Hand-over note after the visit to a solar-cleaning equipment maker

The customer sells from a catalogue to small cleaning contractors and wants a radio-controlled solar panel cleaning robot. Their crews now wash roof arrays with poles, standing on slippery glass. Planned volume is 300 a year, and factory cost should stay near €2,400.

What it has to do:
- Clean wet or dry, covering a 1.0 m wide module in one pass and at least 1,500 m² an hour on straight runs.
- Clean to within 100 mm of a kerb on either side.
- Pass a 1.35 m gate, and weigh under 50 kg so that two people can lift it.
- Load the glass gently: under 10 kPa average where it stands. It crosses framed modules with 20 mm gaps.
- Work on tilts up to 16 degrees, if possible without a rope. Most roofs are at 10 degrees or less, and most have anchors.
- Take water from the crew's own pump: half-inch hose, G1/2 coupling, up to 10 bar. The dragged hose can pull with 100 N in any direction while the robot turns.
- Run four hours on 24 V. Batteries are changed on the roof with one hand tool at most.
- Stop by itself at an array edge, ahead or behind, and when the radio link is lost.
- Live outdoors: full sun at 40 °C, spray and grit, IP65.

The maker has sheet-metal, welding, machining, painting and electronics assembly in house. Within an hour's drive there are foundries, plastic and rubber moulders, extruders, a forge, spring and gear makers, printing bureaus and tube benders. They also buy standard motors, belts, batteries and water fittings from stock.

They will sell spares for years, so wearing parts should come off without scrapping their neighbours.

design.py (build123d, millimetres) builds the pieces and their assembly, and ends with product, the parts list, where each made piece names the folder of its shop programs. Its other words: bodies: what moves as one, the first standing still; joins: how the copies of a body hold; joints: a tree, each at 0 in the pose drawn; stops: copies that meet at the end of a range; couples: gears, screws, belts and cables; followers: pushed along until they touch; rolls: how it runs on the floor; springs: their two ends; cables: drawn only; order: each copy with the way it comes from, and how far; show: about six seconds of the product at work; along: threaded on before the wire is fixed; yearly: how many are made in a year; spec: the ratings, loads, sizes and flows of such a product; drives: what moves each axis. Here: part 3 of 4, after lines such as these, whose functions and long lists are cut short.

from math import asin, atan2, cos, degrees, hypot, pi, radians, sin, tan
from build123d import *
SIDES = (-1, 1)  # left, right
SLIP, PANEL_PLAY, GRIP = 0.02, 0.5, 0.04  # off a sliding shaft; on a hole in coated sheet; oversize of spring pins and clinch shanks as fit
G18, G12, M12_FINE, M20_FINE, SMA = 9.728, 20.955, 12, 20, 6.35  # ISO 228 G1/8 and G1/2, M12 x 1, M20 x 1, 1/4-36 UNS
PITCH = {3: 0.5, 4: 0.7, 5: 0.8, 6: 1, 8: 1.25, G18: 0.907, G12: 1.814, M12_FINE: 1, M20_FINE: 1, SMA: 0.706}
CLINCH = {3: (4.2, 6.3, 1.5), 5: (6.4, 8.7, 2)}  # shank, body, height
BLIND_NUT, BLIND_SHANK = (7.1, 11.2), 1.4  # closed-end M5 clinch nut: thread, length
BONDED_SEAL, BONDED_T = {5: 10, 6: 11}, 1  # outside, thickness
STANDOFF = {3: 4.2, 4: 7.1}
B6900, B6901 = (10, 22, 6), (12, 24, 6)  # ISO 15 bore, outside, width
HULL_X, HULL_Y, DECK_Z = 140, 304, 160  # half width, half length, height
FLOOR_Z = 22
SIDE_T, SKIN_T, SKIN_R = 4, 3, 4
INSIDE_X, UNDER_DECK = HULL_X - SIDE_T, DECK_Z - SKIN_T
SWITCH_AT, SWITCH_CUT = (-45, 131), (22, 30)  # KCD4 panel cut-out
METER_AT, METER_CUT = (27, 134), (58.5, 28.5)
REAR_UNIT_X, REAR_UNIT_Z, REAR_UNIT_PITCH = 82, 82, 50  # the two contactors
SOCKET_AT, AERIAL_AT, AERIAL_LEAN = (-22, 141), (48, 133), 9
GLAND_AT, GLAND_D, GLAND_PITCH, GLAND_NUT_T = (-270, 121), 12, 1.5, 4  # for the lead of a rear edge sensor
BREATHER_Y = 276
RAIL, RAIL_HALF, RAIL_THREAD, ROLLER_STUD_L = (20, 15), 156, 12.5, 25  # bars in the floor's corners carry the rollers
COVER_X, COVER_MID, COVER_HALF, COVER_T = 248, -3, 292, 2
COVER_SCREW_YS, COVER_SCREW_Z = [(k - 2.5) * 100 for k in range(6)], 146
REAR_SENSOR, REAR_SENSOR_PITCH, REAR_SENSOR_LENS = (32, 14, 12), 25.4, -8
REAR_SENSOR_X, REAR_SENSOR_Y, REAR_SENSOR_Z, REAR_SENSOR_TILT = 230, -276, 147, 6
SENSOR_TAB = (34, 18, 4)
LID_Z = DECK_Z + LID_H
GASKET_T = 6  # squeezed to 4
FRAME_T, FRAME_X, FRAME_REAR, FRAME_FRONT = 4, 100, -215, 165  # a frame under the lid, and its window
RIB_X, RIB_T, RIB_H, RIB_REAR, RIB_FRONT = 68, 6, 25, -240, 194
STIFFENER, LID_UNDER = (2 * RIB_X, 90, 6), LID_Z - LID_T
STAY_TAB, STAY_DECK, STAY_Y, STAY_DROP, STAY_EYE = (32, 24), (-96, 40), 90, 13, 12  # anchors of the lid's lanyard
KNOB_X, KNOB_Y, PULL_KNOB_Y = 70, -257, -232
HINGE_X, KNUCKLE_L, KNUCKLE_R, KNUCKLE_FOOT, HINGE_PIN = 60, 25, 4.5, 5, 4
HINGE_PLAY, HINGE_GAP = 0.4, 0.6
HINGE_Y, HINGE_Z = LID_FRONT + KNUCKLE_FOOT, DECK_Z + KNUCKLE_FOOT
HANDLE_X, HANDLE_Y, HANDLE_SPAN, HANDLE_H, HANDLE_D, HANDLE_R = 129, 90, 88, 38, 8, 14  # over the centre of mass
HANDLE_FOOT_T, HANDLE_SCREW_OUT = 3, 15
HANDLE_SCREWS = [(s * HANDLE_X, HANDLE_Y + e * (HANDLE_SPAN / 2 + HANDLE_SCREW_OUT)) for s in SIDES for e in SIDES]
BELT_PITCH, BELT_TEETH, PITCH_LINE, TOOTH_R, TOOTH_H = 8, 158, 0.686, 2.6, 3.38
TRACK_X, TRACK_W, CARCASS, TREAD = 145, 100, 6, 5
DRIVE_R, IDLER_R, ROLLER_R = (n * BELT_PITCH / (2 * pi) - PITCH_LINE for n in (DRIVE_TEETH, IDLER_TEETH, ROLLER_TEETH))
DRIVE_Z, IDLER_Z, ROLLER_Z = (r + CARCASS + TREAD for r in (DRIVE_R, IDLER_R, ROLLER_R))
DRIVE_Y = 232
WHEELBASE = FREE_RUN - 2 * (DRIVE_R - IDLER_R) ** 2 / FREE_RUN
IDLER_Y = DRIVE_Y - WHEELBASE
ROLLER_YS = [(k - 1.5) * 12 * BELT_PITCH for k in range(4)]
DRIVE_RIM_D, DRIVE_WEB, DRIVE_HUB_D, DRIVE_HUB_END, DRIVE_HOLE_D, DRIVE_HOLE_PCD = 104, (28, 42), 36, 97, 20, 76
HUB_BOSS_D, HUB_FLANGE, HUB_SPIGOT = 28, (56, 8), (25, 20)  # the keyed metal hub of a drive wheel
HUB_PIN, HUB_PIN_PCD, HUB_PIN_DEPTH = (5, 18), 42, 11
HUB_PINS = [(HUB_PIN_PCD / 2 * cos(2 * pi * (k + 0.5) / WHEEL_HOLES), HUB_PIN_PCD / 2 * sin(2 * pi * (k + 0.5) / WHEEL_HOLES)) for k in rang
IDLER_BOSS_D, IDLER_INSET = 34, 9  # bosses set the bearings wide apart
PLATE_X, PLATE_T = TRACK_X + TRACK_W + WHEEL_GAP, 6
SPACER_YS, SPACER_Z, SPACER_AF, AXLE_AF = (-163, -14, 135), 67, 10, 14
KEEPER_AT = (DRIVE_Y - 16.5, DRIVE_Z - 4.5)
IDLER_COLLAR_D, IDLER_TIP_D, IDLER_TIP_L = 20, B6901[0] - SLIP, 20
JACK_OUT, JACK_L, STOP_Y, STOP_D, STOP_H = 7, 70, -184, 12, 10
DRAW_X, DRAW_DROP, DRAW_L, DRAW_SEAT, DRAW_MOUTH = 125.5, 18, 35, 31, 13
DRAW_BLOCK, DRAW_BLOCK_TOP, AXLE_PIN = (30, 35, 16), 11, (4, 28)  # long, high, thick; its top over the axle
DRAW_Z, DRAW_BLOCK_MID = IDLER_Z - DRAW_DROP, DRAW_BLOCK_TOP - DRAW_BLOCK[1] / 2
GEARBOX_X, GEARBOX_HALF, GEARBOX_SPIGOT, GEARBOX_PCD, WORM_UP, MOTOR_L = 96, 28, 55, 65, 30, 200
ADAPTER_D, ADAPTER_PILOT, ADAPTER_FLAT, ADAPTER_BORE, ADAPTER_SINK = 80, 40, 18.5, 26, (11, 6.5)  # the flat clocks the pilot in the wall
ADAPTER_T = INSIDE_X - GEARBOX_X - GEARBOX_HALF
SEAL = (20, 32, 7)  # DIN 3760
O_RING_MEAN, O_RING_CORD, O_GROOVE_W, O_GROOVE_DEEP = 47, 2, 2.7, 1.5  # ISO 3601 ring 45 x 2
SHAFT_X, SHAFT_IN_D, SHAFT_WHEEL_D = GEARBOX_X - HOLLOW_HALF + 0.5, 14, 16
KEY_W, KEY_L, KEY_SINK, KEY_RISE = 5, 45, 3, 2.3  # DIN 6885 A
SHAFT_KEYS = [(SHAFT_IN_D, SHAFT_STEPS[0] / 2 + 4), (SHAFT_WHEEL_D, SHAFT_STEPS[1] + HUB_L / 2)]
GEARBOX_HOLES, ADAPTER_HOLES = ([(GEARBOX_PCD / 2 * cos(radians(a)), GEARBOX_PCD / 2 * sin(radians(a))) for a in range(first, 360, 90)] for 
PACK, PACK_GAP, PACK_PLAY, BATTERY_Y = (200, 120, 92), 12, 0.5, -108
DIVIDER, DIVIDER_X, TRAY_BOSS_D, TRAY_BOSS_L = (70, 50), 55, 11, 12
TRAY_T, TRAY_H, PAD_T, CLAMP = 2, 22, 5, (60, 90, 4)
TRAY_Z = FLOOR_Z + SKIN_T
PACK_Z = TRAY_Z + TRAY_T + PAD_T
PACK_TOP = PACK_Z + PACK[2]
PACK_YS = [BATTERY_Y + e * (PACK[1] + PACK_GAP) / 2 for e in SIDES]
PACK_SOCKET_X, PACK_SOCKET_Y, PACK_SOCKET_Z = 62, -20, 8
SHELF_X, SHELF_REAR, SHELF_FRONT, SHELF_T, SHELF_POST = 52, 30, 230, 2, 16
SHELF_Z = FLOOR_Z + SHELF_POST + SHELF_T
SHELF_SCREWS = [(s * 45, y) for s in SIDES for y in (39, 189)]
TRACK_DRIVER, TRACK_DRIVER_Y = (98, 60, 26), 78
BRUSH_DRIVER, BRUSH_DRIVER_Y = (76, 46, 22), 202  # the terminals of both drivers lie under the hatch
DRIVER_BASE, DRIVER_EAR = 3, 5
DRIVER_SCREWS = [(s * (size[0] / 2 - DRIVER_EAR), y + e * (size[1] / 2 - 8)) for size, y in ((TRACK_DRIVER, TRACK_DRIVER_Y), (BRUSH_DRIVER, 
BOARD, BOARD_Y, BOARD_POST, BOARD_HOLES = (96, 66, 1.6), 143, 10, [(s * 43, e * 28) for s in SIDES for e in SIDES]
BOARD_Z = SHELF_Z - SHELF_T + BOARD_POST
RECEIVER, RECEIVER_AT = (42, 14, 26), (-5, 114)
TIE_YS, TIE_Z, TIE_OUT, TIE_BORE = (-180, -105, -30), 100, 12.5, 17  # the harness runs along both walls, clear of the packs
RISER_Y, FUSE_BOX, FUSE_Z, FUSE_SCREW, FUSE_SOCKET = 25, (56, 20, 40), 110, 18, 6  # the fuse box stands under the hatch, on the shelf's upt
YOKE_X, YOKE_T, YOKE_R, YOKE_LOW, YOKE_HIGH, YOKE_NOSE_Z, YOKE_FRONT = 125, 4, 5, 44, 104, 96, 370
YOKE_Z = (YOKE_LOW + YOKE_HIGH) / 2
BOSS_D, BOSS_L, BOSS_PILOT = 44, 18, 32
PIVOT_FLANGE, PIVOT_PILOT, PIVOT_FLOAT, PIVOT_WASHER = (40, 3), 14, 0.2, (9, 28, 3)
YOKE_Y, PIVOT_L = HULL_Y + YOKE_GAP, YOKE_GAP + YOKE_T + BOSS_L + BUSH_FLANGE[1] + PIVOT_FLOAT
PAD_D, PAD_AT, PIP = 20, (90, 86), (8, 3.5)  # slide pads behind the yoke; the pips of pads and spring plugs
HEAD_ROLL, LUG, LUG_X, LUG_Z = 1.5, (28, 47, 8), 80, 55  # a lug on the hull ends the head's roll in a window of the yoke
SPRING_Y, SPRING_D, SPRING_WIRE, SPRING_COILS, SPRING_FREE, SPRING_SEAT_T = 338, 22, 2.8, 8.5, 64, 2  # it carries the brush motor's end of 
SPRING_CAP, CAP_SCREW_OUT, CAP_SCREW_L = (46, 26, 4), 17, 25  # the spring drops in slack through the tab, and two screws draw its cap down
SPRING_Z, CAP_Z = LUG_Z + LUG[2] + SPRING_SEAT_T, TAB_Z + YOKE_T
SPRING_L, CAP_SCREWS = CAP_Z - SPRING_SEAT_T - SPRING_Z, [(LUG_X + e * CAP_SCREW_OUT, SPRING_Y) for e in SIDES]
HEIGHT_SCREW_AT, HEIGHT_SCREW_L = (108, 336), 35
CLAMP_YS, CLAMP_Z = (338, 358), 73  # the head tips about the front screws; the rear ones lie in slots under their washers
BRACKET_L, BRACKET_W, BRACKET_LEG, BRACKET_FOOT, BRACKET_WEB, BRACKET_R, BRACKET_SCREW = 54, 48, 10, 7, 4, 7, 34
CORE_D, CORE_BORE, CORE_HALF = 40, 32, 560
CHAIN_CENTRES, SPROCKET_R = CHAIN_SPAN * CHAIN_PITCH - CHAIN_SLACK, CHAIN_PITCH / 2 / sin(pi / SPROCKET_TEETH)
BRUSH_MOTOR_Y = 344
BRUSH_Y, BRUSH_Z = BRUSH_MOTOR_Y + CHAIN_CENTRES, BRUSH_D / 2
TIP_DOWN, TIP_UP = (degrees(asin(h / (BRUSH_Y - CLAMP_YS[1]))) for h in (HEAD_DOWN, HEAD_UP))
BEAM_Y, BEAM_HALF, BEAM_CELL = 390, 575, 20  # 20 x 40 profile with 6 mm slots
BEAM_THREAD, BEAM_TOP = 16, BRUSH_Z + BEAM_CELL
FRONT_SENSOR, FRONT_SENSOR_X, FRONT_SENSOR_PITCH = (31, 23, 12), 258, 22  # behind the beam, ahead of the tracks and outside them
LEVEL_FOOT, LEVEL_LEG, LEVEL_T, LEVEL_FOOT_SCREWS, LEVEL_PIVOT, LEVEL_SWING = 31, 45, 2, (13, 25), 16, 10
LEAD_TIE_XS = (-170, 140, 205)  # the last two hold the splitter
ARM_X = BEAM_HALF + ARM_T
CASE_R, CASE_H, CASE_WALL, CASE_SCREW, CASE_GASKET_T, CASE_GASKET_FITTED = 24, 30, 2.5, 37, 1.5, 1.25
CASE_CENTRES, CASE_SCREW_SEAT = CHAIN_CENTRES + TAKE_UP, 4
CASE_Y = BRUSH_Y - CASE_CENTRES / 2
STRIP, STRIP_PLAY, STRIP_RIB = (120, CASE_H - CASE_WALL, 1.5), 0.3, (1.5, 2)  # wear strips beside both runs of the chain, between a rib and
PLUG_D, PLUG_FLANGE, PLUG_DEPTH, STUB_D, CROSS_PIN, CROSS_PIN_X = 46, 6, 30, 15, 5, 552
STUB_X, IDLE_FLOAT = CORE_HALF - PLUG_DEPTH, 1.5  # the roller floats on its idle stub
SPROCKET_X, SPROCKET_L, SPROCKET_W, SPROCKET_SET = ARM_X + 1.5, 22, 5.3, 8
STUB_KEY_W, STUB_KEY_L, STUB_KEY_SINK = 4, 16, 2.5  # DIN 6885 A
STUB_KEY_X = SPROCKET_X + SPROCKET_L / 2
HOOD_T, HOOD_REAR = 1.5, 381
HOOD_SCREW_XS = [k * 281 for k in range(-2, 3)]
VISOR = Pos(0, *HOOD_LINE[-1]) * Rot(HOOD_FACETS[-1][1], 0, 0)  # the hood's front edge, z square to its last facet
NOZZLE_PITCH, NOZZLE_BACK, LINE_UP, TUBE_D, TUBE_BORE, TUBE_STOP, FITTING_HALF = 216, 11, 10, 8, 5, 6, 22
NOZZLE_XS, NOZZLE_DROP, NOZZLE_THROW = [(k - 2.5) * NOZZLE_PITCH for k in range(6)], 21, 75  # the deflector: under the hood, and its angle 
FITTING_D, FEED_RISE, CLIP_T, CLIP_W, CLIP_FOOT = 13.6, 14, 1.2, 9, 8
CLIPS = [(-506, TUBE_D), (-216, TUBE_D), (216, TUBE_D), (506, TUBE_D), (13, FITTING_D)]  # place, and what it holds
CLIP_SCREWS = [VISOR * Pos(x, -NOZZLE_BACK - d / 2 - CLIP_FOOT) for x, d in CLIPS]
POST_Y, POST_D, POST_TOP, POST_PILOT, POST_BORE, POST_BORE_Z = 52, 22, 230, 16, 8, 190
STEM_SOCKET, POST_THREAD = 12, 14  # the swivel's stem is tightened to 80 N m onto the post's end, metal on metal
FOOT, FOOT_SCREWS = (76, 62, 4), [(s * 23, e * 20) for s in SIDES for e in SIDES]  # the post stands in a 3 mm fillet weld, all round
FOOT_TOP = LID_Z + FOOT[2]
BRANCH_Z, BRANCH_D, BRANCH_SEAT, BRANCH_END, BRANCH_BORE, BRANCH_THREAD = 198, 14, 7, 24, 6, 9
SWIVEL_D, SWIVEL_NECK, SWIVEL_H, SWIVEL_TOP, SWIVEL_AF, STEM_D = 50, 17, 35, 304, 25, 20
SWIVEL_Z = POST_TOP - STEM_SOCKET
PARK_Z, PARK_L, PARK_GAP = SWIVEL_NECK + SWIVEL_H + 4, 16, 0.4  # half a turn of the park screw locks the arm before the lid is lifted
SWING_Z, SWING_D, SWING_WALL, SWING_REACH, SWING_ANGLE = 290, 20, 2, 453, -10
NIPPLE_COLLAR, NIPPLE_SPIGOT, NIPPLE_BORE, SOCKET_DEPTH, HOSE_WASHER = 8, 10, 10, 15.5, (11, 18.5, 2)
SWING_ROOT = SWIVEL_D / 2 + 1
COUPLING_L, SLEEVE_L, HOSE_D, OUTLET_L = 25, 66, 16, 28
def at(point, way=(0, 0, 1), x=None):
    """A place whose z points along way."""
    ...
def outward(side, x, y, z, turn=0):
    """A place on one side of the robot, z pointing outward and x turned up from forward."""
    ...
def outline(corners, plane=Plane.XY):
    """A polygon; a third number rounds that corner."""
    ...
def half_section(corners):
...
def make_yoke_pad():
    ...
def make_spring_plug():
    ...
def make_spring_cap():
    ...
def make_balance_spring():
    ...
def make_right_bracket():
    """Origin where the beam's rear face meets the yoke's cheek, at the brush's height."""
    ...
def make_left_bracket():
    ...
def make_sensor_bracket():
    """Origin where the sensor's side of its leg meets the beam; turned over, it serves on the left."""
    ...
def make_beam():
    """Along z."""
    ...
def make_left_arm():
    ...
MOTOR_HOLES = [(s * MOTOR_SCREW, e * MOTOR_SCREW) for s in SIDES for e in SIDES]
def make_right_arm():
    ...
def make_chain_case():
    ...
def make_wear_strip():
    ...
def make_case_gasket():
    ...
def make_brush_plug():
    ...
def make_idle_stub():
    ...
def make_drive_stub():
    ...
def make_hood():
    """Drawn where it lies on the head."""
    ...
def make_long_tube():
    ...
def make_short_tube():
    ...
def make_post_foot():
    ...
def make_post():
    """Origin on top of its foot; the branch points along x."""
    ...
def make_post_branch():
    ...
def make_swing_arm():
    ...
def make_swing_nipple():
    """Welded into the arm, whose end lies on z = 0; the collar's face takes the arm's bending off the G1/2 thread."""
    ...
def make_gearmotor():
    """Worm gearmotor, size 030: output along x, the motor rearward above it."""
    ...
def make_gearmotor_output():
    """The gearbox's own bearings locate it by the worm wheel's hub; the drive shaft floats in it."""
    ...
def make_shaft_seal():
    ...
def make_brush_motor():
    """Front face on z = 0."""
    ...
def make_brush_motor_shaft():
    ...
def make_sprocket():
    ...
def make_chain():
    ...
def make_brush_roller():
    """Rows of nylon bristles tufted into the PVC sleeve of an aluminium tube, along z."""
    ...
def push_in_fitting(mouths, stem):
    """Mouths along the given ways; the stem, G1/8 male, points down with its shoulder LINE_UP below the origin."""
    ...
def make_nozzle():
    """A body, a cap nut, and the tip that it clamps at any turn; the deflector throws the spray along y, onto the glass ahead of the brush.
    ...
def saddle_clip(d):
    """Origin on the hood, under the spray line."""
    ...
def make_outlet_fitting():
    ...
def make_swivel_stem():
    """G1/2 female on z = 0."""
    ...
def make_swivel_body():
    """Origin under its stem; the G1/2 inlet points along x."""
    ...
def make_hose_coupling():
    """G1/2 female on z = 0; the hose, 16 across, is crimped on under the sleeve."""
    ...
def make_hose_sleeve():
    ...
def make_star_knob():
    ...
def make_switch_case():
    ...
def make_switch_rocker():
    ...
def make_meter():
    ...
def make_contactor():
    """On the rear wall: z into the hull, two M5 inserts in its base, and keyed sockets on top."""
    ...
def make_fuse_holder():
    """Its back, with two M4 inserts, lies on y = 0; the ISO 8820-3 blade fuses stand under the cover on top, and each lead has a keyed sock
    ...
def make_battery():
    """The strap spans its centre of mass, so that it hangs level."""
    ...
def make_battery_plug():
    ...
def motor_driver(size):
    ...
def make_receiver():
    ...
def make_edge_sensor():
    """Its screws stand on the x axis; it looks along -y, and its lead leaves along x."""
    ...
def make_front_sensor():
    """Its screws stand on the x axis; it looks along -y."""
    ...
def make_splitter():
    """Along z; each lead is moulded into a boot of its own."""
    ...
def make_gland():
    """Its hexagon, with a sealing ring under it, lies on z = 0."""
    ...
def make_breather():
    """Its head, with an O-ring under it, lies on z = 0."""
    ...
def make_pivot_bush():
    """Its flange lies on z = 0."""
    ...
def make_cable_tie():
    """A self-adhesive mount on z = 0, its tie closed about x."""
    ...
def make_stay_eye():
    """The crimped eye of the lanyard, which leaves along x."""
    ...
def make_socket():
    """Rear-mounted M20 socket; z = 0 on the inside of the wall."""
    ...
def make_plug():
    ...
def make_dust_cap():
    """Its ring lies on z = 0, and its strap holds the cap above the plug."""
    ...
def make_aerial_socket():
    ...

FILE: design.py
def make_aerial():
    """Screws on along z; the whip stands along y."""
    with BuildPart() as aerial:
        revolve(half_section([(SMA / 2, 6), (5, 6, 0.5), (5, 16), (4.5, 16), (4.5, 34, 1), (0, 34), (0, 11), (SMA / 2, 11)]), Axis.Z)
        with Locations(at((0, 0, 28), (0, 1, 0))):
            add(Solid.revolve(half_section([(0, 0), (4.2, 0), (4.2, 24), (3.2, 84, 1), (0, 84)]).face(), 360, Axis.Z))
    return aerial.part


# ---------------------------------------------------------------- standard parts

def screw(head, d, length, key_size, key_depth):
    """head: its (radius, z) corners from the shank up to the top."""
    top = head[-1][1]
    with BuildPart() as part:
        revolve(half_section([(0, -length), (d / 2, -length, min(0.12 * d, 0.6)), *head, (0, top)]), Axis.Z)
        extrude(hexagon(key_size, top), -key_depth, mode=Mode.SUBTRACT)
    return part.part


def cap_screw(d, length):
    r, key_size = {4: (3.5, 3), 5: (4.25, 4), 6: (5, 5), 8: (6.5, 6)}[d]
    return screw([(d / 2, 0), (r, 0), (r, d, d / 10)], d, length, key_size, 0.55 * d)


def button_screw(d, length):
    r, key_size = {3: (2.85, 2), 4: (3.8, 2.5), 5: (4.75, 3), 6: (5.25, 4)}[d]
    high = 0.55 * d
    return screw([(d / 2, 0), (r, 0), (r, 0.15 * high), (0.9 * r, 0.4 * high), (0.68 * r, 0.75 * high), (0.46 * r, high)], d, length, key_size, 0.6 * high)


def set_screw(d, length):
    with BuildPart() as part:
        revolve(half_section([(0, -length), (d / 2, -length, 0.12 * d), (d / 2, 0), (0, 0)]), Axis.Z)
        extrude(hexagon(d / 2), -1.5, mode=Mode.SUBTRACT)
    return part.part


def nut(d, flats, high):
    with BuildPart() as part:
        extrude(hexagon(flats), high)
        cut = min(0.1 * flats, 0.3 * high)
        revolve(half_section([(d / 2, 0), (flats * 0.48, 0), (flats * 0.6, cut), (flats * 0.6, high - cut), (flats * 0.48, high), (d / 2, high)]), Axis.Z, mode=Mode.INTERSECT)
    return part.part


def lock_nut(d, flats, high, overall):
    with BuildPart() as part:
        add(nut(d, flats, high))
        revolve(half_section([(d / 2, high), (0.47 * flats, high), (0.47 * flats, overall, 0.5), (d / 2, overall)]), Axis.Z)
    return part.part


def hex_bolt(d, flats, high, length):
    with BuildPart() as part:
        add(nut(d, flats, high))
        revolve(half_section([(0, -length), (d / 2, -length, 0.6), (d / 2, high), (0, high)]), Axis.Z)
    return part.part


def wing_nut():
    with BuildPart() as part:
        Cone(6, 4.8, 7.8, align=(Align.CENTER, Align.CENTER, Align.MIN))
        for s in SIDES:
            extrude(outline([(s * 4, 2.7), (s * 11.4, 7.2), (s * 15, 13.8), (s * 10.2, 15.6), (s * 4, 7.8)], Plane.XZ), 1.2, both=True)
        Hole(3)
    return part.part


def ring(bore, outside, high):
    with BuildPart() as part:
        revolve(half_section([(bore / 2, 0), (outside / 2, 0), (outside / 2, high), (bore / 2, high)]), Axis.Z)
    return part.part


def pin(d, length):
    with BuildPart() as part:
        revolve(half_section([(0, 0), (d / 2, 0, d / 10), (d / 2, length, d / 10), (0, length)]), Axis.Z)
    return part.part


def threaded_rod(d, length):
    with BuildPart() as part:
        revolve(half_section([(0, -length), (d / 2, -length, 0.6), (d / 2, 0), (0, 0)]), Axis.Z)
    return part.part


def clinch_nut(d):
    shank, body, high = CLINCH[d]
    with BuildPart() as part:
        revolve(half_section([(d / 2, -0.9), (shank / 2, -0.9), (shank / 2, 0), (body / 2, 0), (body / 2, high), (d / 2, high)]), Axis.Z)
    return part.part

def blind_nut(d):
    """Its flange lies on z = 0, and its shank in the sheet below."""
    (shank, body, high), length = CLINCH[d], BLIND_NUT[1] - BLIND_SHANK
    grip, barrel = (shank + GRIP) / 2, d / 2 + 0.8
    with BuildPart() as part:
        revolve(half_section([(d / 2, -BLIND_SHANK), (grip, -BLIND_SHANK), (grip, 0), (body / 2, 0), (body / 2, high), (barrel, high), (barrel, length, 0.5), (0, length), (0, length - 1), (d / 2, length - 1)]), Axis.Z)
    return part.part


def blind_standoff(d, length):
    with BuildPart() as part:
        Cylinder((STANDOFF[d] + GRIP) / 2, length, align=(Align.CENTER, Align.CENTER, Align.MIN))
        with Locations((0, 0, length)):
            Hole(d / 2, 9)
    return part.part


def spring_pin(d, length):
    with BuildPart() as part:
        add(pin(d + GRIP, length))
        Hole(0.3 * d)
    return part.part


def key(wide, length):
    with BuildPart() as part:
        with BuildSketch():
            SlotOverall(length, wide)
        extrude(amount=wide)
    return part.part


def t_nut(d):
    """For a 6 mm slot; z = 0 is the beam's face, and it slides along x."""
    half = [(2.9, -0.6), (2.9, -1.8), (4.8, -1.8), (4.8, -3.8), (3.7, -5)]
    with BuildPart() as part:
        extrude(outline(half + [(-u, v) for u, v in half[::-1]], Plane.YZ), 5, both=True)
        Hole(d / 2)
    return part.part


def bearing_rings(size):
    bore, outside, wide = size
    split = bore + 0.32 * (outside - bore)
    return ring(bore, split, wide), ring(split + 0.1, outside, wide)


# ---------------------------------------------------------------- places

UP, DOWN, AHEAD, BACK, RIGHT, LEFT = (0, 0, 1), (0, 0, -1), (0, 1, 0), (0, -1, 0), (1, 0, 0), (-1, 0, 0)
SIDE_VIEW = Location(Plane.YZ)
PLATE_OUT = PLATE_X + PLATE_T
IDLER_TURN = -90 - degrees(-WHEELBASE % BELT_PITCH / (IDLER_R + PITCH_LINE))
STUDS = [(y, SPACER_Z) for y in SPACER_YS]
PLATE_SCREWS = [(y, ROLLER_Z) for y in ROLLER_YS] + STUDS
REAR_SENSORS = [Pos(s * REAR_SENSOR_X, REAR_SENSOR_Y, REAR_SENSOR_Z) * SIDE_VIEW * Rot(0, 0, -REAR_SENSOR_TILT) for s in SIDES]
DRAW_BLOCKS = [at((s * DRAW_X, IDLER_Y, IDLER_Z), AHEAD, LEFT) for s in SIDES]
DRAW_SEATS = [at((s * DRAW_X, IDLER_Y - DRAW_SEAT, DRAW_Z), BACK) for s in SIDES]
STAY_EYES = [Location((*STAY_DECK, DECK_Z), 90), outward(-1, RIB_X + RIB_T, STAY_Y, LID_UNDER - STAY_DROP)]
SWIVEL_AT = Pos(0, POST_Y, SWIVEL_Z)
SWIVEL_TURNED = SWIVEL_AT * Rot(0, 0, SWING_ANGLE)
SWING = Pos(0, POST_Y, SWING_Z) * Rot(0, 0, SWING_ANGLE) * at((0, 0, 0), RIGHT)
SPRAY_LINE = VISOR * Pos(0, -NOZZLE_BACK, LINE_UP)
FEED_TEE = SPRAY_LINE * Rot(-FEED_RISE, 0, 0)
BRACKET_X, BEAM_REAR = YOKE_X - YOKE_T, BEAM_Y - BEAM_CELL / 2
BRACKET_SCREWS = [(s * (BRACKET_X - BRACKET_SCREW), BRUSH_Z + e * BEAM_CELL / 2) for s in SIDES for e in SIDES]
LEVEL_X, LEVEL_Y, LEVEL_Z = FRONT_SENSOR_X - FRONT_SENSOR[2] / 2, BEAM_REAR - LEVEL_PIVOT, BRUSH_Z - BEAM_CELL / 2
FRONT_SENSORS = [Pos(s * FRONT_SENSOR_X, LEVEL_Y - FRONT_SENSOR_PITCH / 2, LEVEL_Z) * SIDE_VIEW for s in SIDES]
LEVEL_SCREWS = [outward(s, LEVEL_X, y, LEVEL_Z) for s in SIDES for y in (LEVEL_Y, LEVEL_Y - FRONT_SENSOR_PITCH)]
SENSOR_SCREWS = [at((x, BEAM_REAR, LEVEL_Z), BACK) for x in sorted(s * (LEVEL_X - inboard) for s in SIDES for inboard in LEVEL_FOOT_SCREWS)]
LEAD_Y, LEAD_Z = BEAM_Y + 2, BEAM_TOP + HOOD_T + TIE_OUT
SPLITTER_AT = at((sum(LEAD_TIE_XS[1:]) / 2, LEAD_Y, LEAD_Z), RIGHT)
CHAIN_X, CASE_X = SPROCKET_X + SPROCKET_L - SPROCKET_W / 2, ARM_X + CASE_GASKET_FITTED
FUSE_AT = Pos(0, RISER_Y + SHELF_T, FUSE_Z)
WALL_IN = HULL_Y - SKIN_T
on_rear = lambda x, z: at((x, -HULL_Y, z), BACK)
behind_rear = lambda x, z: at((x, -WALL_IN, z), AHEAD, LEFT)
on_front = lambda x, z, out: at((x, WALL_IN + out, z), AHEAD, LEFT)
battery_plug_place = lambda y: at((PACK_SOCKET_X, y + PACK_SOCKET_Y, PACK_TOP + PACK_SOCKET_Z), AHEAD)

if __name__ == "__main__":
    hull_side, cover, track, track_plate = make_hull_side(), make_track_cover(), make_track(), make_track_plate()
    drive_wheel, idler, roller, drive_shaft = make_drive_wheel(), make_idler(), make_roller(), make_drive_shaft()
    roller_axle, roller_spacer, plate_spacer, drive_hub, idler_sleeve = make_roller_axle(), make_roller_spacer(), make_plate_spacer(), make_drive_hub(), make_idler_sleeve()
    collar, tension_stop, adapter, seal, divider = make_wheel_collar(), make_tension_stop(), make_motor_adapter(), make_shaft_seal(), make_battery_divider()
    roller_tube, idler_spacer, idler_axle, draw_block, rib = make_roller_tube(), make_idler_spacer(), make_idler_axle(), make_draw_block(), make_lid_rib()
    rail, yoke_pad, spring_plug, pivot_bush, wear_strip, nipple = make_axle_rail(), make_yoke_pad(), make_spring_plug(), make_pivot_bush(), make_wear_strip(), make_swing_nipple()
    contactor, front_sensor, sensor_bracket, sensor_tab, gland = make_contactor(), make_front_sensor(), make_sensor_bracket(), make_sensor_tab(), make_gland()
    stay_eye, cable_tie, hose_washer, o_ring = make_stay_eye(), make_cable_tie(), ring(*HOSE_WASHER), Solid.make_torus(O_RING_MEAN / 2, O_RING_CORD / 2)
    gearmotor, gearmotor_output, battery, battery_pad, battery_plug = make_gearmotor(), make_gearmotor_output(), make_battery(), make_battery_pad(), make_battery_plug()
    handle, handle_foot, deck_knuckle, lid_knuckle, knob = make_handle(), make_handle_foot(), make_deck_knuckle(), make_lid_knuckle(), make_star_knob()
    brush_plug, sprocket, long_tube, short_tube, nozzle, clip, sensor = make_brush_plug(), make_sprocket(), make_long_tube(), make_short_tube(), make_nozzle(), saddle_clip(TUBE_D), make_edge_sensor()
    nozzle_tee, nozzle_elbow = push_in_fitting([LEFT, RIGHT], True), push_in_fitting([RIGHT], True)
    (inner_6900, outer_6900), (inner_6901, outer_6901) = map(bearing_rings, (B6900, B6901))
    m3x6, m3x8, m3x16, m3x20, m4x6, m4x8, m4x10, m5x8, m5x10, m5x12, m5x14, m5x16, m5x20, m6x16 = (button_screw(d, length) for d, lengths in ((3, [6, 8, 16, 20]), (4, [6, 8, 10]), (5, [8, 10, 12, 14, 16, 20]), (6, [16])) for length in lengths)
    cap_m4x12, cap_m5x12, cap_m5x16, spring_screw, cap_m6x14, cap_m6x16, draw_screw = (cap_screw(*size) for size in ((4, 12), (5, 12), (5, 16), (5, CAP_SCREW_L), (6, 14), (6, 16), (6, DRAW_L)))
    clinch_m3, blind_m5, stud, slot_nut, slot_m3, grub, roller_stud = clinch_nut(3), blind_nut(5), pin(6, 16), t_nut(5), t_nut(3), set_screw(4, 4), set_screw(6, ROLLER_STUD_L)
    lock_m3, lock_m4, lock_m5, nut_m5, nut_m6, gland_nut, jack_screw = lock_nut(3, 5.5, 2.4, 4), lock_nut(4, 7, 3.2, 5), lock_nut(5, 8, 4.7, 6.2), nut(5, 8, 4.7), nut(6, 10, 5.2), nut(GLAND_D, 17, GLAND_NUT_T), hex_bolt(6, 10, 4, JACK_L)
    washer_m3, washer_m5, washer_m6, wide_m4, wide_m5, hub_pin, axle_pin = ring(3.2, 7, 0.5), ring(5.3, 10, 1), ring(6.4, 12, 1.6), ring(4.3, 12, 1), ring(5.3, 15, 1.2), spring_pin(*HUB_PIN), spring_pin(*AXLE_PIN)
    bonded = {d: ring(d + 0.1, outside, BONDED_T) for d, outside in BONDED_SEAL.items()}
    shelf_post, board_post, drive_key, hinge_pin, cross_pin = blind_standoff(4, SHELF_POST), ring(3, STANDOFF[3], BOARD_POST), key(KEY_W, KEY_L), spring_pin(HINGE_PIN, 2 * KNUCKLE_L), spring_pin(CROSS_PIN, CORE_D)
    roller_bearings = [outward(s, x, y, ROLLER_Z) for s in SIDES for y in ROLLER_YS for x in (TRACK_X, TRACK_X + TRACK_W - B6900[2])]
    idler_bearings = [outward(s, x, IDLER_Y, IDLER_Z) for s in SIDES for x in (TRACK_X + IDLER_INSET, TRACK_X + TRACK_W - IDLER_INSET - B6901[2])]
    end_bearings = [outward(s, PLATE_X, DRIVE_Y, DRIVE_Z) for s in SIDES] + [outward(s, BEAM_HALF, BRUSH_Y, BRUSH_Z) for s in SIDES]
    shaft_ends = [outward(s, PLATE_OUT, DRIVE_Y, DRIVE_Z) for s in SIDES] + [outward(-1, BEAM_HALF + B6901[2], BRUSH_Y, BRUSH_Z)]
    hubs = [outward(s, TRACK_X, DRIVE_Y, DRIVE_Z, -90) for s in SIDES]
    shafts = [outward(s, SHAFT_X, DRIVE_Y, DRIVE_Z, -90) for s in SIDES]
    clamps = [outward(s, YOKE_X, y, CLAMP_Z) for s in SIDES for y in CLAMP_YS]
    gearbox_screws = [outward(s, HULL_X, DRIVE_Y + y, DRIVE_Z + z) for s in SIDES for y, z in ADAPTER_HOLES]
    rear_screws = [on_rear(s * REAR_UNIT_X + e * REAR_UNIT_PITCH / 2, REAR_UNIT_Z) for s in SIDES for e in SIDES]
    sprockets = [outward(1, SPROCKET_X, y, BRUSH_Z) for y in (BRUSH_MOTOR_Y, BRUSH_Y)]
    assembly = Compound(children=[
        make_hull_tub(),  # Hull tub-1
        at((0, WALL_IN, YOKE_Z), RIGHT, AHEAD) * make_pivot_block(),  # Pivot block-1
        Pos(LUG_X, HULL_Y, LUG_Z) * make_roll_stop(),  # Roll stop-1
        ramp_plane(1, BREATHER_Y) * make_breather(),  # Breather-1
        *[Pos(x, 0, 0) * SIDE_VIEW * hull_side for x in (-HULL_X, INSIDE_X)],  # Hull side
        *[at((s * INSIDE_X, 0, ROLLER_Z), (0, -s, 0), (s, 0, 0)) * rail for s in SIDES],  # Axle rail
        outward(-1, INSIDE_X, IDLER_Y, IDLER_Z) * make_left_tension_housing(),  # Left tension housing-1
        outward(1, INSIDE_X, IDLER_Y, IDLER_Z) * make_right_tension_housing(),  # Right tension housing-1
        Pos(0, 0, UNDER_DECK) * make_deck(),  # Deck-1
        *[Location((s * HULL_X, COVER_MID, DECK_Z), (0, 0, 90 - 90 * s)) * cover for s in SIDES],  # Track cover
        *[Pos(s * (REAR_SENSOR_X - (REAR_SENSOR[2] + SENSOR_TAB[2]) / 2) - SENSOR_TAB[2] / 2, REAR_SENSOR_Y, REAR_SENSOR_Z) * SIDE_VIEW * sensor_tab for s in SIDES],  # Sensor tab
        *[outward(s, HULL_X + COVER_T, COVER_MID + y, COVER_SCREW_Z) * m4x6 for s in SIDES for y in COVER_SCREW_YS],  # Cover screw
        *[outward(s, INSIDE_X, y, z) * stud for s in SIDES for y, z in STUDS],  # Axle stud
        *[outward(s, HULL_X + (ROLLER_STUD_L - SIDE_T) / 2, y, ROLLER_Z) * roller_stud for s in SIDES for y in ROLLER_YS],  # Roller stud
        *[at((x, y, UNDER_DECK), DOWN) * blind_m5 for x, y in HANDLE_SCREWS + [(s * KNOB_X, KNOB_Y) for s in SIDES]],  # Deck nut
        *[Pos(s * HANDLE_X, HANDLE_Y, DECK_Z) * handle for s in SIDES],  # Handle
        *[Location((s * HANDLE_X, HANDLE_Y + e * HANDLE_SPAN / 2, DECK_Z), 90 * e) * handle_foot for s in SIDES for e in SIDES],  # Handle foot
        *[Pos(x, y, DECK_Z + HANDLE_FOOT_T) * m5x10 for x, y in HANDLE_SCREWS],  # Handle screw
        *[outward(s, HINGE_X - KNUCKLE_L, HINGE_Y, HINGE_Z, 90) * deck_knuckle for s in SIDES],  # Deck knuckle
        *[outward(s, HINGE_X - KNUCKLE_L, HINGE_Y, HINGE_Z) * hinge_pin for s in SIDES],  # Hinge pin
        Pos(0, 0, LID_Z) * make_lid(),  # Lid-1
        *[Pos(x, HINGE_Y, HINGE_Z) * SIDE_VIEW * lid_knuckle for x in (-HINGE_X - HINGE_GAP - KNUCKLE_L, HINGE_X + HINGE_GAP)],  # Lid knuckle
        Pos(0, 0, LID_UNDER - FRAME_T) * make_lid_frame(),  # Lid frame-1
        Pos(0, 0, LID_UNDER - FRAME_T - GASKET_T) * make_lid_gasket(),  # Lid gasket-1
        Pos(0, POST_Y, LID_UNDER - STIFFENER[2]) * make_lid_stiffener(),  # Lid stiffener-1
        *[at((x, POST_Y + y, LID_UNDER - STIFFENER[2]), DOWN) * blind_m5 for x, y in FOOT_SCREWS],  # Foot nut
        *[Pos(x, 0, LID_UNDER) * SIDE_VIEW * rib for x in (-RIB_X - RIB_T, RIB_X)],  # Lid rib
        *[place * stay_eye for place in STAY_EYES],  # Stay eye
        *[place * Pos(0, 0, 1) * m5x14 for place in STAY_EYES],  # Stay screw
        *[place * Location((0, 0, -t), (180, 0, 0)) * lock_m5 for place, t in zip(STAY_EYES, (SKIN_T, RIB_T))],  # Stay nut
        *[Pos(place) * knob for place in ((-KNOB_X, KNOB_Y, LID_Z), (KNOB_X, KNOB_Y, LID_Z), (0, PULL_KNOB_Y, LID_Z + BONDED_T + 4.7))],  # Star knob
        *[Pos(0, PULL_KNOB_Y, z) * nut_m5 for z in (LID_Z + BONDED_T, LID_UNDER - 4.7)],  # Knob nut
        Pos(0, POST_Y, LID_Z) * make_post_foot(),  # Post foot-1
        *[Pos(x, POST_Y + y, FOOT_TOP) * m5x16 for x, y in FOOT_SCREWS],  # Foot screw
        Location((0, POST_Y, FOOT_TOP), 90) * make_post(),  # Post-1
        at((0, POST_Y + BRANCH_SEAT, BRANCH_Z), AHEAD) * make_post_branch(),  # Post branch-1
        at((0, POST_Y + BRANCH_END, BRANCH_Z), AHEAD) * make_outlet_fitting(),  # Outlet fitting-1
        SWIVEL_AT * make_swivel_stem(),  # Swivel stem-1
        SWIVEL_TURNED * make_swivel_body(),  # Swivel body-1
        SWIVEL_TURNED * at((STEM_D / 2 + PARK_GAP + PARK_L, 0, PARK_Z), RIGHT) * set_screw(5, PARK_L),  # Park screw-1
        SWING * Pos(0, 0, SWING_ROOT + NIPPLE_COLLAR) * make_swing_arm(),  # Swing arm-1
        *[SWING * at((0, 0, z), way) * nipple for z, way in ((SWING_ROOT + NIPPLE_COLLAR, DOWN), (SWING_REACH - NIPPLE_COLLAR, UP))],  # Swing nipple
        *[SWING * Pos(0, 0, z) * hose_washer for z in (SWING_ROOT - SOCKET_DEPTH, SWING_REACH + SOCKET_DEPTH - HOSE_WASHER[2])],  # Hose washer
        SWING * Pos(0, 0, SWING_REACH) * make_hose_coupling(),  # Hose coupling-1
        SWING * Pos(0, 0, SWING_REACH + COUPLING_L) * make_hose_sleeve(),  # Hose sleeve-1
        *[Pos(s * (TRACK_X + TRACK_W / 2), 0, 0) * SIDE_VIEW * track for s in SIDES],  # Track
        *[Pos(x, 0, 0) * SIDE_VIEW * track_plate for x in (-PLATE_OUT, PLATE_X)],  # Track plate
        *[outward(s, PLATE_OUT, y, z) * m6x16 for s in SIDES for y, z in PLATE_SCREWS],  # Plate screw
        *[outward(s, HULL_X, y, SPACER_Z) * plate_spacer for s in SIDES for y in SPACER_YS],  # Plate spacer
        *[outward(s, HULL_X, y, ROLLER_Z) * roller_axle for s in SIDES for y in ROLLER_YS],  # Roller axle
        *[outward(s, TRACK_X, y, ROLLER_Z, -90) * roller for s in SIDES for y in ROLLER_YS],  # Roller
        *[place * inner_6900 for place in roller_bearings],  # Roller inner ring
        *[place * outer_6900 for place in roller_bearings],  # Roller outer ring
        *[outward(s, TRACK_X + B6900[2], y, ROLLER_Z) * roller_tube for s in SIDES for y in ROLLER_YS],  # Roller tube
        *[outward(s, TRACK_X + TRACK_W, y, ROLLER_Z) * roller_spacer for s in SIDES for y in ROLLER_YS],  # Roller spacer
        *[outward(s, HULL_X, IDLER_Y, IDLER_Z) * idler_axle for s in SIDES],  # Idler axle
        *[place * draw_block for place in DRAW_BLOCKS],  # Draw block
        *[place * Pos(0, 0, -AXLE_PIN[1] / 2) * axle_pin for place in DRAW_BLOCKS],  # Axle pin
        *[place * washer_m6 for place in DRAW_SEATS],  # Draw washer
        *[place * Pos(0, 0, 1.6) * draw_screw for place in DRAW_SEATS],  # Draw screw
        *[outward(s, TRACK_X, IDLER_Y, IDLER_Z, IDLER_TURN) * idler for s in SIDES],  # Idler
        *[place * inner_6901 for place in idler_bearings],  # Idler inner ring
        *[place * outer_6901 for place in idler_bearings],  # Idler outer ring
        *[outward(s, TRACK_X + IDLER_INSET + B6901[2], IDLER_Y, IDLER_Z) * idler_spacer for s in SIDES],  # Idler spacer
        *[at((s * PLATE_X, IDLER_Y, IDLER_Z), (-s, 0, 0)) * idler_sleeve for s in SIDES],  # Idler sleeve
        *[outward(s, PLATE_OUT, STOP_Y, IDLER_Z) * tension_stop for s in SIDES],  # Tension stop
        *[outward(s, PLATE_OUT + STOP_H, STOP_Y, IDLER_Z) * m6x16 for s in SIDES],  # Stop screw
        *[at((s * (PLATE_OUT + JACK_OUT), STOP_Y - STOP_D / 2 - JACK_L, IDLER_Z), BACK, UP) * jack_screw for s in SIDES],  # Jack screw
        *[at((s * (PLATE_OUT + JACK_OUT), IDLER_Y - IDLER_TIP_D / 2, IDLER_Z), BACK, UP) * nut_m6 for s in SIDES],  # Jack nut
        *[outward(s, INSIDE_X - ADAPTER_T, DRIVE_Y, DRIVE_Z) * adapter for s in SIDES],  # Motor adapter
        *[outward(s, HULL_X - SEAL[2], DRIVE_Y, DRIVE_Z) * seal for s in SIDES],  # Shaft seal
        *[outward(s, INSIDE_X - O_GROOVE_DEEP + O_RING_CORD / 2, DRIVE_Y, DRIVE_Z) * o_ring for s in SIDES],  # Adapter O-ring
        *[Pos(s * GEARBOX_X, DRIVE_Y, DRIVE_Z) * gearmotor for s in SIDES],  # Track gearmotor
        *[outward(s, GEARBOX_X, DRIVE_Y, DRIVE_Z, -90) * gearmotor_output for s in SIDES],  # Gearmotor output
        *[outward(s, INSIDE_X - ADAPTER_SINK[1], DRIVE_Y + y, DRIVE_Z + z) * cap_m6x14 for s in SIDES for y, z in GEARBOX_HOLES],  # Adapter screw
        *[place * bonded[6] for place in gearbox_screws],  # Seal M6
        *[place * Pos(0, 0, BONDED_T) * cap_m6x16 for place in gearbox_screws],  # Gearbox screw
        *[place * drive_shaft for place in shafts],  # Drive shaft
        *[place * at((d / 2 - KEY_SINK, 0, z), RIGHT, UP) * drive_key for place in shafts for d, z in SHAFT_KEYS],  # Drive key
        *[place * drive_hub for place in hubs],  # Drive hub
        *[place * Pos(x, y, DRIVE_WEB[0] - HUB_FLANGE[1]) * hub_pin for place in hubs for x, y in HUB_PINS],  # Hub pin
        *[place * drive_wheel for place in hubs],  # Drive wheel
        *[outward(s, TRACK_X + DRIVE_HUB_END, DRIVE_Y, DRIVE_Z) * collar for s in SIDES],  # Wheel collar
        *[place * inner_6901 for place in end_bearings],  # End inner ring
        *[place * outer_6901 for place in end_bearings],  # End outer ring
        *[place * wide_m5 for place in shaft_ends],  # Shaft washer
        *[place * Pos(0, 0, 1.2) * m5x12 for place in shaft_ends],  # Shaft screw
        *[outward(s, PLATE_OUT, *KEEPER_AT) * wide_m4 for s in SIDES],  # Keeper washer
        *[outward(s, PLATE_OUT + 1, *KEEPER_AT) * m4x8 for s in SIDES],  # Keeper screw
        on_rear(*SWITCH_AT) * make_switch_case(),  # Switch case-1
        on_rear(*SWITCH_AT) * make_switch_rocker(),  # Switch rocker-1
        on_rear(*METER_AT) * make_meter(),  # Battery meter-1
        *[behind_rear(s * REAR_UNIT_X, REAR_UNIT_Z) * contactor for s in SIDES],  # Contactor
        FUSE_AT * make_fuse_holder(),  # Fuse holder-1
        *[at((s * FUSE_SCREW, RISER_Y, FUSE_Z), BACK) * m4x8 for s in SIDES],  # Fuse screw
        *[place * bonded[5] for place in [*rear_screws, Pos(0, PULL_KNOB_Y, LID_Z)]],  # Seal M5
        *[place * Pos(0, 0, BONDED_T) * m5x10 for place in rear_screws],  # Rear screw
        *[place * sensor for place in REAR_SENSORS],  # Edge sensor
        *[place * at((e * REAR_SENSOR_PITCH / 2, 0, s * REAR_SENSOR[2] / 2), (0, 0, s)) * m3x16 for s, place in zip(SIDES, REAR_SENSORS) for e in SIDES],  # Tab screw
        *[outward(s, HULL_X, *GLAND_AT) * gland for s in SIDES],  # Sensor gland
        *[outward(s, INSIDE_X - GLAND_NUT_T, *GLAND_AT) * gland_nut for s in SIDES],  # Gland nut
        *[at((s * INSIDE_X, y, TIE_Z), (-s, 0, 0)) * cable_tie for s in SIDES for y in TIE_YS],  # Cable tie
        *[Pos(x, LEAD_Y, BEAM_TOP + HOOD_T) * cable_tie for x in LEAD_TIE_XS],  # Cable tie
        SPLITTER_AT * make_splitter(),  # Lead splitter-1
        on_front(*SOCKET_AT, 0) * make_socket(),  # Head socket-1
        on_front(*SOCKET_AT, SKIN_T) * make_dust_cap(),  # Dust cap-1
        on_front(*SOCKET_AT, SKIN_T + 1.2) * nut(M20_FINE, 23, 3),  # Socket nut-1
        on_front(*SOCKET_AT, 0) * make_plug(),  # Head plug-1
        on_front(*AERIAL_AT, 0) * make_aerial_socket(),  # Aerial socket-1
        on_front(*AERIAL_AT, SKIN_T) * nut(SMA, 8, 2),  # Aerial nut-1
        on_front(*AERIAL_AT, 0) * Rot(0, 0, AERIAL_LEAN) * make_aerial(),  # Aerial-1
        Pos(RECEIVER_AT[0], WALL_IN, RECEIVER_AT[1]) * make_receiver(),  # Receiver-1
        Pos(0, BATTERY_Y, TRAY_Z) * make_battery_tray(),  # Battery tray-1
        Pos(0, BATTERY_Y, TRAY_Z) * make_tray_boss(),  # Tray boss-1
        Pos(0, BATTERY_Y, TRAY_Z + 122) * threaded_rod(6, 120),  # Battery rod-1
        *[Pos(0, y, TRAY_Z + TRAY_T) * battery_pad for y in PACK_YS],  # Battery pad
        *[at((s * DIVIDER_X, BATTERY_Y + PACK_GAP / 2, TRAY_Z + TRAY_T + DIVIDER[1] / 2), BACK) * divider for s in SIDES],  # Battery divider
        *[Pos(0, y, PACK_Z) * battery for y in PACK_YS],  # Battery

        *[battery_plug_place(y) * battery_plug for y in PACK_YS],  # Battery plug
        Pos(0, BATTERY_Y, PACK_TOP) * make_battery_clamp(),  # Battery clamp-1
        Pos(0, BATTERY_Y, PACK_TOP + CLAMP[2]) * wing_nut(),  # Wing nut-1
        *[Pos(x, y, FLOOR_Z) * shelf_post for x, y in SHELF_SCREWS],  # Shelf standoff
        Pos(0, 0, SHELF_Z - SHELF_T) * make_electrics_shelf(),  # Electrics shelf-1
        *[Pos(x, y, SHELF_Z) * m4x8 for x, y in SHELF_SCREWS],  # Shelf screw
        *[at((x, y, SHELF_Z - SHELF_T), DOWN) * clinch_m3 for x, y in DRIVER_SCREWS],  # Driver nut
        Pos(0, TRACK_DRIVER_Y, SHELF_Z) * motor_driver(TRACK_DRIVER),  # Track driver-1
        Pos(0, BRUSH_DRIVER_Y, SHELF_Z) * motor_driver(BRUSH_DRIVER),  # Brush driver-1
        *[Pos(x, y, SHELF_Z + DRIVER_BASE) * m3x8 for x, y in DRIVER_SCREWS],  # Driver screw
        *[Pos(x, BOARD_Y + y, SHELF_Z - SHELF_T) * board_post for x, y in BOARD_HOLES],  # Board standoff
        Pos(0, BOARD_Y, BOARD_Z) * make_control_board(),  # Control board-1
        *[Pos(x, BOARD_Y + y, BOARD_Z + BOARD[2]) * m3x8 for x, y in BOARD_HOLES],  # Board screw
        at((0, HULL_Y, YOKE_Z), AHEAD) * make_pivot_pin(),  # Pivot pin-1
        at((0, HULL_Y + PIVOT_L, YOKE_Z), AHEAD) * ring(*PIVOT_WASHER),  # Pivot washer-1
        at((0, HULL_Y + PIVOT_L + PIVOT_WASHER[2], YOKE_Z), AHEAD) * cap_screw(8, 45),  # Pivot screw-1
        Pos(0, YOKE_Y, YOKE_Z) * make_yoke(),  # Yoke-1
        at((0, YOKE_Y + YOKE_T, YOKE_Z), AHEAD) * make_yoke_boss(),  # Yoke boss-1
        *[at((0, y, YOKE_Z), way) * pivot_bush for y, way in ((YOKE_Y, BACK), (YOKE_Y + YOKE_T + BOSS_L, AHEAD))],  # Pivot bush
        *[at((s * PAD_AT[0], YOKE_Y, PAD_AT[1]), BACK) * yoke_pad for s in SIDES],  # Yoke pad
        *[at((LUG_X, SPRING_Y, z), way) * spring_plug for z, way in ((LUG_Z + LUG[2], UP), (CAP_Z, DOWN))],  # Spring plug
        Pos(LUG_X, SPRING_Y, SPRING_Z) * make_balance_spring(),  # Balance spring-1
        Pos(LUG_X, SPRING_Y, CAP_Z) * make_spring_cap(),  # Spring cap-1
        *[Pos(x, y, CAP_Z + SPRING_CAP[2]) * spring_screw for x, y in CAP_SCREWS],  # Spring screw
        Pos(*HEIGHT_SCREW_AT, BEAM_TOP + HEIGHT_SCREW_L) * set_screw(6, HEIGHT_SCREW_L),  # Height screw-1
        Pos(-BRACKET_X, BEAM_REAR, BRUSH_Z) * make_left_bracket(),  # Left bracket-1
        Pos(BRACKET_X, BEAM_REAR, BRUSH_Z) * make_right_bracket(),  # Right bracket-1
        *[place * washer_m6 for place in clamps],  # Clamp washer
        *[place * Pos(0, 0, 1.6) * cap_m6x16 for place in clamps],  # Clamp screw
        *[at((x, BEAM_REAR - BRACKET_FOOT, z), BACK) * cap_m5x12 for x, z in BRACKET_SCREWS],  # Bracket screw
        Pos(0, BEAM_Y, BRUSH_Z) * SIDE_VIEW * make_beam(),  # Beam-1
        *[at((x, BEAM_REAR, z), BACK) * slot_nut for x, z in BRACKET_SCREWS],  # Slot nut
        *[Pos(x, BEAM_Y, BEAM_TOP) * slot_nut for x in HOOD_SCREW_XS],  # Slot nut
        *[place * slot_m3 for place in SENSOR_SCREWS],  # Sensor slot nut
        *[Location((s * LEVEL_X, BEAM_REAR, LEVEL_Z), (0, 90 - 90 * s, 0)) * sensor_bracket for s in SIDES],  # Sensor bracket
        *[place * Pos(0, 0, LEVEL_T) * m3x6 for place in SENSOR_SCREWS],  # Sensor screw
        *[place * front_sensor for place in FRONT_SENSORS],  # Front edge sensor
        *[place * Pos(0, 0, FRONT_SENSOR[2]) * m3x20 for place in LEVEL_SCREWS],  # Level screw
        *[place * at((0, 0, -LEVEL_T), DOWN) * washer_m3 for place in LEVEL_SCREWS],  # Level washer
        *[place * at((0, 0, -LEVEL_T - 0.5), DOWN) * lock_m3 for place in LEVEL_SCREWS],  # Level nut
        outward(-1, BEAM_HALF, BRUSH_Y, BRUSH_Z) * make_left_arm(),  # Left arm-1
        outward(1, BEAM_HALF, BRUSH_Y, BRUSH_Z) * make_right_arm(),  # Right arm-1
        *[outward(s, ARM_X, BEAM_Y, BRUSH_Z + e * BEAM_CELL / 2) * m5x20 for s in SIDES for e in SIDES],  # Arm screw
        Pos(0, BRUSH_Y, BRUSH_Z) * SIDE_VIEW * make_brush_roller(),  # Brush roller-1
        *[outward(s, STUB_X, BRUSH_Y, BRUSH_Z) * brush_plug for s in SIDES],  # Brush plug
        outward(-1, STUB_X, BRUSH_Y, BRUSH_Z) * make_idle_stub(),  # Idle stub-1
        outward(1, STUB_X, BRUSH_Y, BRUSH_Z) * make_drive_stub(),  # Drive stub-1
        *[at((s * CROSS_PIN_X, BRUSH_Y - CORE_D / 2, BRUSH_Z), AHEAD) * cross_pin for s in SIDES],  # Cross pin
        at((STUB_KEY_X, BRUSH_Y + B6901[0] / 2 - STUB_KEY_SINK, BRUSH_Z), AHEAD) * key(STUB_KEY_W, STUB_KEY_L),  # Stub key-1
        outward(1, BEAM_HALF, BRUSH_MOTOR_Y, BRUSH_Z) * make_brush_motor(),  # Brush motor-1
        outward(1, BEAM_HALF, BRUSH_MOTOR_Y, BRUSH_Z) * make_brush_motor_shaft(),  # Brush motor shaft-1
        *[outward(1, ARM_X, BRUSH_MOTOR_Y + y, BRUSH_Z + z) * cap_m5x16 for y, z in MOTOR_HOLES],  # Motor screw
        *[place * sprocket for place in sprockets],  # Sprocket
        *[place * at((0, B6901[0] / 2 + 4, SPROCKET_SET), AHEAD) * grub for place in sprockets],  # Set screw
        outward(1, CHAIN_X, BRUSH_Y - CHAIN_CENTRES / 2, BRUSH_Z) * make_chain(),  # Chain-1
        outward(1, ARM_X, CASE_Y, BRUSH_Z) * make_case_gasket(),  # Case gasket-1
        outward(1, CASE_X, CASE_Y, BRUSH_Z) * make_chain_case(),  # Chain case-1
        *[at((CASE_X + CASE_H - CASE_WALL - STRIP[1] / 2, CASE_Y, BRUSH_Z + e * (CASE_R - CASE_WALL)), (0, 0, -e), AHEAD) * wear_strip for e in SIDES],  # Wear strip
        *[outward(1, CASE_X + CASE_SCREW_SEAT, CASE_Y + e * CASE_SCREW, BRUSH_Z) * cap_m4x12 for e in SIDES],  # Case screw
        make_hood(),  # Hood-1
        *[Pos(x, BEAM_Y, BEAM_TOP + HOOD_T) * washer_m5 for x in HOOD_SCREW_XS],  # Hood washer
        *[Pos(x, BEAM_Y, BEAM_TOP + HOOD_T + 1) * m5x8 for x in HOOD_SCREW_XS],  # Hood screw
        FEED_TEE * push_in_fitting([LEFT, RIGHT, BACK], False),  # Feed tee-1
        *[SPRAY_LINE * Pos(x, 0, 0) * nozzle_tee for x in NOZZLE_XS[1:-1]],  # Nozzle tee
        *[SPRAY_LINE * Location((s * NOZZLE_XS[-1], 0, 0), 90 + 90 * s) * nozzle_elbow for s in SIDES],  # Nozzle elbow
        *[SPRAY_LINE * at((s * NOZZLE_PITCH / 4, 0, 0), RIGHT) * short_tube for s in SIDES],  # Short tube
        *[SPRAY_LINE * at((k * NOZZLE_PITCH, 0, 0), RIGHT) * long_tube for k in (-2, -1, 1, 2)],  # Long tube
        *[VISOR * Pos(x, -NOZZLE_BACK, -HOOD_T) * nozzle for x in NOZZLE_XS],  # Nozzle
        *[VISOR * Pos(x, -NOZZLE_BACK, 0) * clip for x, _ in CLIPS[:-1]],  # Tube clip
        VISOR * Pos(CLIPS[-1][0], -NOZZLE_BACK, 0) * saddle_clip(FITTING_D),  # Tee clip-1
        *[place * Pos(0, 0, CLIP_T) * m4x10 for place in CLIP_SCREWS],  # Clip screw
        *[place * Location((0, 0, -HOOD_T), (180, 0, 0)) * lock_m4 for place in CLIP_SCREWS],  # Clip nut
    ])


# ---------------------------------------------------------------- product

def n(name, *numbers):
    """Copies of a piece by number."""
    return [f"{name}-{k}" for k in numbers]


def every(name, count, first=1):
    return n(name, *range(first, first + count))


def bearing(name, k):
    return [f"{name} outer ring-{k}", f"{name} inner ring-{k}"]


def made(material, finish, *names):
    return {name: {"folder": name.lower().replace(" ", "_"), "material": material, "finish": finish} for name in names}


def standard(size, *names, finish="stainless steel"):
    return {name: {"bought": size, "finish": finish} for name in names}


def unit(name, finish, material, grams, *threads, **more):
    return {"bought": name, "finish": finish, "material": material, "grams": grams, **({"threads": list(threads)} if threads else {}), **more}


def thread(male, d, start, end):
    return {"male": male, "d": d, "pitch": PITCH[d], "from": list(start), "to": list(end)}


def axial(male, d, start, end):
    return thread(male, d, (0, 0, start), (0, 0, end))


def hinge(name, on, point, axis=RIGHT, **more):
    return {"name": name, "type": "hinge", "on": on, "moves": name, "at": list(point), "axis": list(axis), **more}


def put(copies, way, travel, **more):
    return {"put": copies, "from": list(way), "travel": travel, **more}


def inside(copies, *moves):
    """Put in through the hatch: the moves lead from their place to under it."""
    return {"put": copies, "path": [list(move) for move in (*moves, (0, 0, 170))]}


def group(name, first, *steps):
    return {"group": name, "steps": [{"put": first}, *steps]}


def cable(d, colour, first_way, last_way, *points):
    """Points lie on the hull, unless they name another body."""
    points = [p if isinstance(p[0], str) else ("hull", p) for p in points]
    spots = [Vector(p) for _, p in points]
    ways = [Vector(first_way), *[((b - a).normalized() + (c - b).normalized()).normalized() for a, b, c in zip(spots, spots[1:], spots[2:])], Vector(last_way)]
    return {"d": d, "finish": f"{colour} plastic", "through": [[body, list(spot), list(way)] for (body, _), spot, way in zip(points, spots, ways)]}


def spot(place, *point):
    return tuple((place * Pos(*point)).position)


def way_of(place, *way):
    return tuple(Vector(spot(place, *way)) - place.position)


ALU_SHEET, ALU_BAR, STAINLESS, TURNING_STAINLESS, ACETAL = "aluminium 5052-H32", "aluminium 6061-T6", "stainless steel 304", "stainless steel 303", "acetal (POM)"
WHITE, BLACK, BRIGHT, GLOSS = "#f3f4f1 paint", "#17191c paint", "stainless steel", "#213a5c paint"
GEARMOTOR = "worm gear motor size 030, 24 V DC 150 W, 40:1, 75 rpm, with spring-applied brake and Hall encoder"
BRUSH_MOTOR = "planetary gear motor 60 mm with 70 mm flange, 24 V DC 150 W, 10:1, 300 rpm, sealed IP65, with thermal protector in the winding"
SWIVEL = "brass hose swivel G1/2, 90 degrees, 16 bar, two ball bearings, PTFE seal and M5 locking hole"
HOSE = "water hose 1/2 in, 20 bar, with crimped G1/2 coupling and bend protector"
ROCKER = "rocker switch KCD4 double pole 16 A, sealed"
NAMES, HOUSINGS = {-1: "left", 1: "right"}, ["Left tension housing-1", "Right tension housing-1"]
KNOB_TURNS, PARK_TURN = 9 * 360, -360 * PARK_GAP / PITCH[5]
SCREW_TIP = 2.3  # radius of the height screw's flat tip
# The height screw goes down until its tip's edge has tipped the head fully up, and up until it leaves the tab
HEIGHT_TRAVEL = [(BEAM_TOP - CLAMP_Z) * (1 / cos(radians(TIP_UP)) - 1) - (CLAMP_YS[1] - HEIGHT_SCREW_AT[1] - SCREW_TIP) * tan(radians(TIP_UP)), CAP_Z + 1 - BEAM_TOP]
SLOPE_UP = way_of(VISOR, 0, 0, 1)

PIECES = {
    **made(ALU_SHEET, WHITE, "Hull tub", "Hull side", "Deck", "Track cover", "Lid", "Lid rib", "Lid stiffener", "Battery tray", "Lid frame", "Sensor tab", "Roll stop"),
    **made(ALU_BAR, WHITE, "Deck knuckle", "Lid knuckle", "Tray boss", "Axle rail", "Pivot block", "Left tension housing", "Right tension housing"),
    **made("mild steel S235", BLACK, "Yoke", "Yoke boss", "Spring cap"),
    **made(ALU_SHEET, BLACK, "Sensor bracket"),
    **made(ALU_SHEET, GLOSS, "Hood"),
    **made(ALU_SHEET, "aluminium", "Battery clamp", "Electrics shelf"),
    **made(ALU_BAR, "aluminium", "Track plate", "Motor adapter", "Wheel collar", "Drive hub", "Roller spacer", "Roller tube", "Idler sleeve", "Idler spacer", "Draw block"),
    **made(ALU_BAR, BLACK, "Left bracket", "Right bracket", "Left arm", "Right arm"),
    **made("aluminium 6063-T6", BLACK, "Beam"),
    **made(STAINLESS, BRIGHT, "Handle", "Handle foot", "Swing arm", "Swing nipple"),
    **made(STAINLESS, "blackened steel", "Balance spring"),
    **made(STAINLESS, BLACK, "Post", "Post branch", "Post foot"),
    **made(TURNING_STAINLESS, BRIGHT, "Drive shaft", "Idler axle", "Pivot pin", "Roller axle", "Plate spacer", "Tension stop", "Idle stub", "Drive stub"),
    **made(ACETAL, "#f4f2ea plastic", "Drive wheel", "Idler", "Roller", "Brush plug"),
    **made(ACETAL, "black plastic", "Yoke pad", "Spring plug", "Wear strip"),
    **made("PA12", "#1d1e20 plastic", "Chain case"),
    **made("TPU", "black plastic", "Long tube", "Short tube"),
    **made("foam", "black rubber", "Lid gasket"),
    **made("rubber EPDM", "black rubber", "Case gasket", "Battery pad", "Battery divider"),
    **made("FR4", "green plastic", "Control board"),
    "Track": unit("timing belt HTD 1264-8M-100 with K6 guide rib and vulcanised chevron tread of soft wet-grip rubber, 40 Shore A, friction 0.5 on wet glass", "#c4c2b6 plastic", "rubber", 1750),
    "Brush roller": unit("roller brush 130 x 1090, 0.2 mm nylon bristles on aluminium tube 36 x 2 with PVC sleeve 40", "#101012 plastic", "nylon bristles", 2300),
    "Track gearmotor": unit(GEARMOTOR, "#8b9097 paint", "aluminium", 2550, *[thread(False, 6, (s * GEARBOX_HALF, y, z), (s * (GEARBOX_HALF - 11), y, z)) for s in SIDES for y, z in GEARBOX_HOLES]),
    "Gearmotor output": unit(GEARMOTOR, "steel", "steel", 160),
    "Brush motor": unit(BRUSH_MOTOR, BLACK, "aluminium", 2000, *[thread(False, 5, (x, y, 0), (x, y, -8)) for x, y in MOTOR_HOLES]),
    "Brush motor shaft": unit(BRUSH_MOTOR, "steel", "steel", 50),
    "Sprocket": unit("sprocket 06B-1, 10 teeth, bore 12 with keyway", "blackened steel", "steel", 45, thread(False, 4, (0, 6, SPROCKET_SET), (0, 10, SPROCKET_SET))),
    "Chain": unit("roller chain 06B-1, 38 links", "blackened steel", "steel", 145),
    "Shaft seal": unit("lip seal DIN 3760 A 20 x 32 x 7 NBR", "black rubber", "rubber NBR", 6),
    "Drive key": unit("parallel key DIN 6885 A 5 x 5 x 45", BRIGHT, "stainless steel", 8.6),
    "Stub key": unit("parallel key DIN 6885 A 4 x 4 x 16", "steel", "steel", 1.9),
    "Swivel stem": unit(SWIVEL, "stainless steel", "stainless steel", 110, axial(False, G12, 0, STEM_SOCKET)),
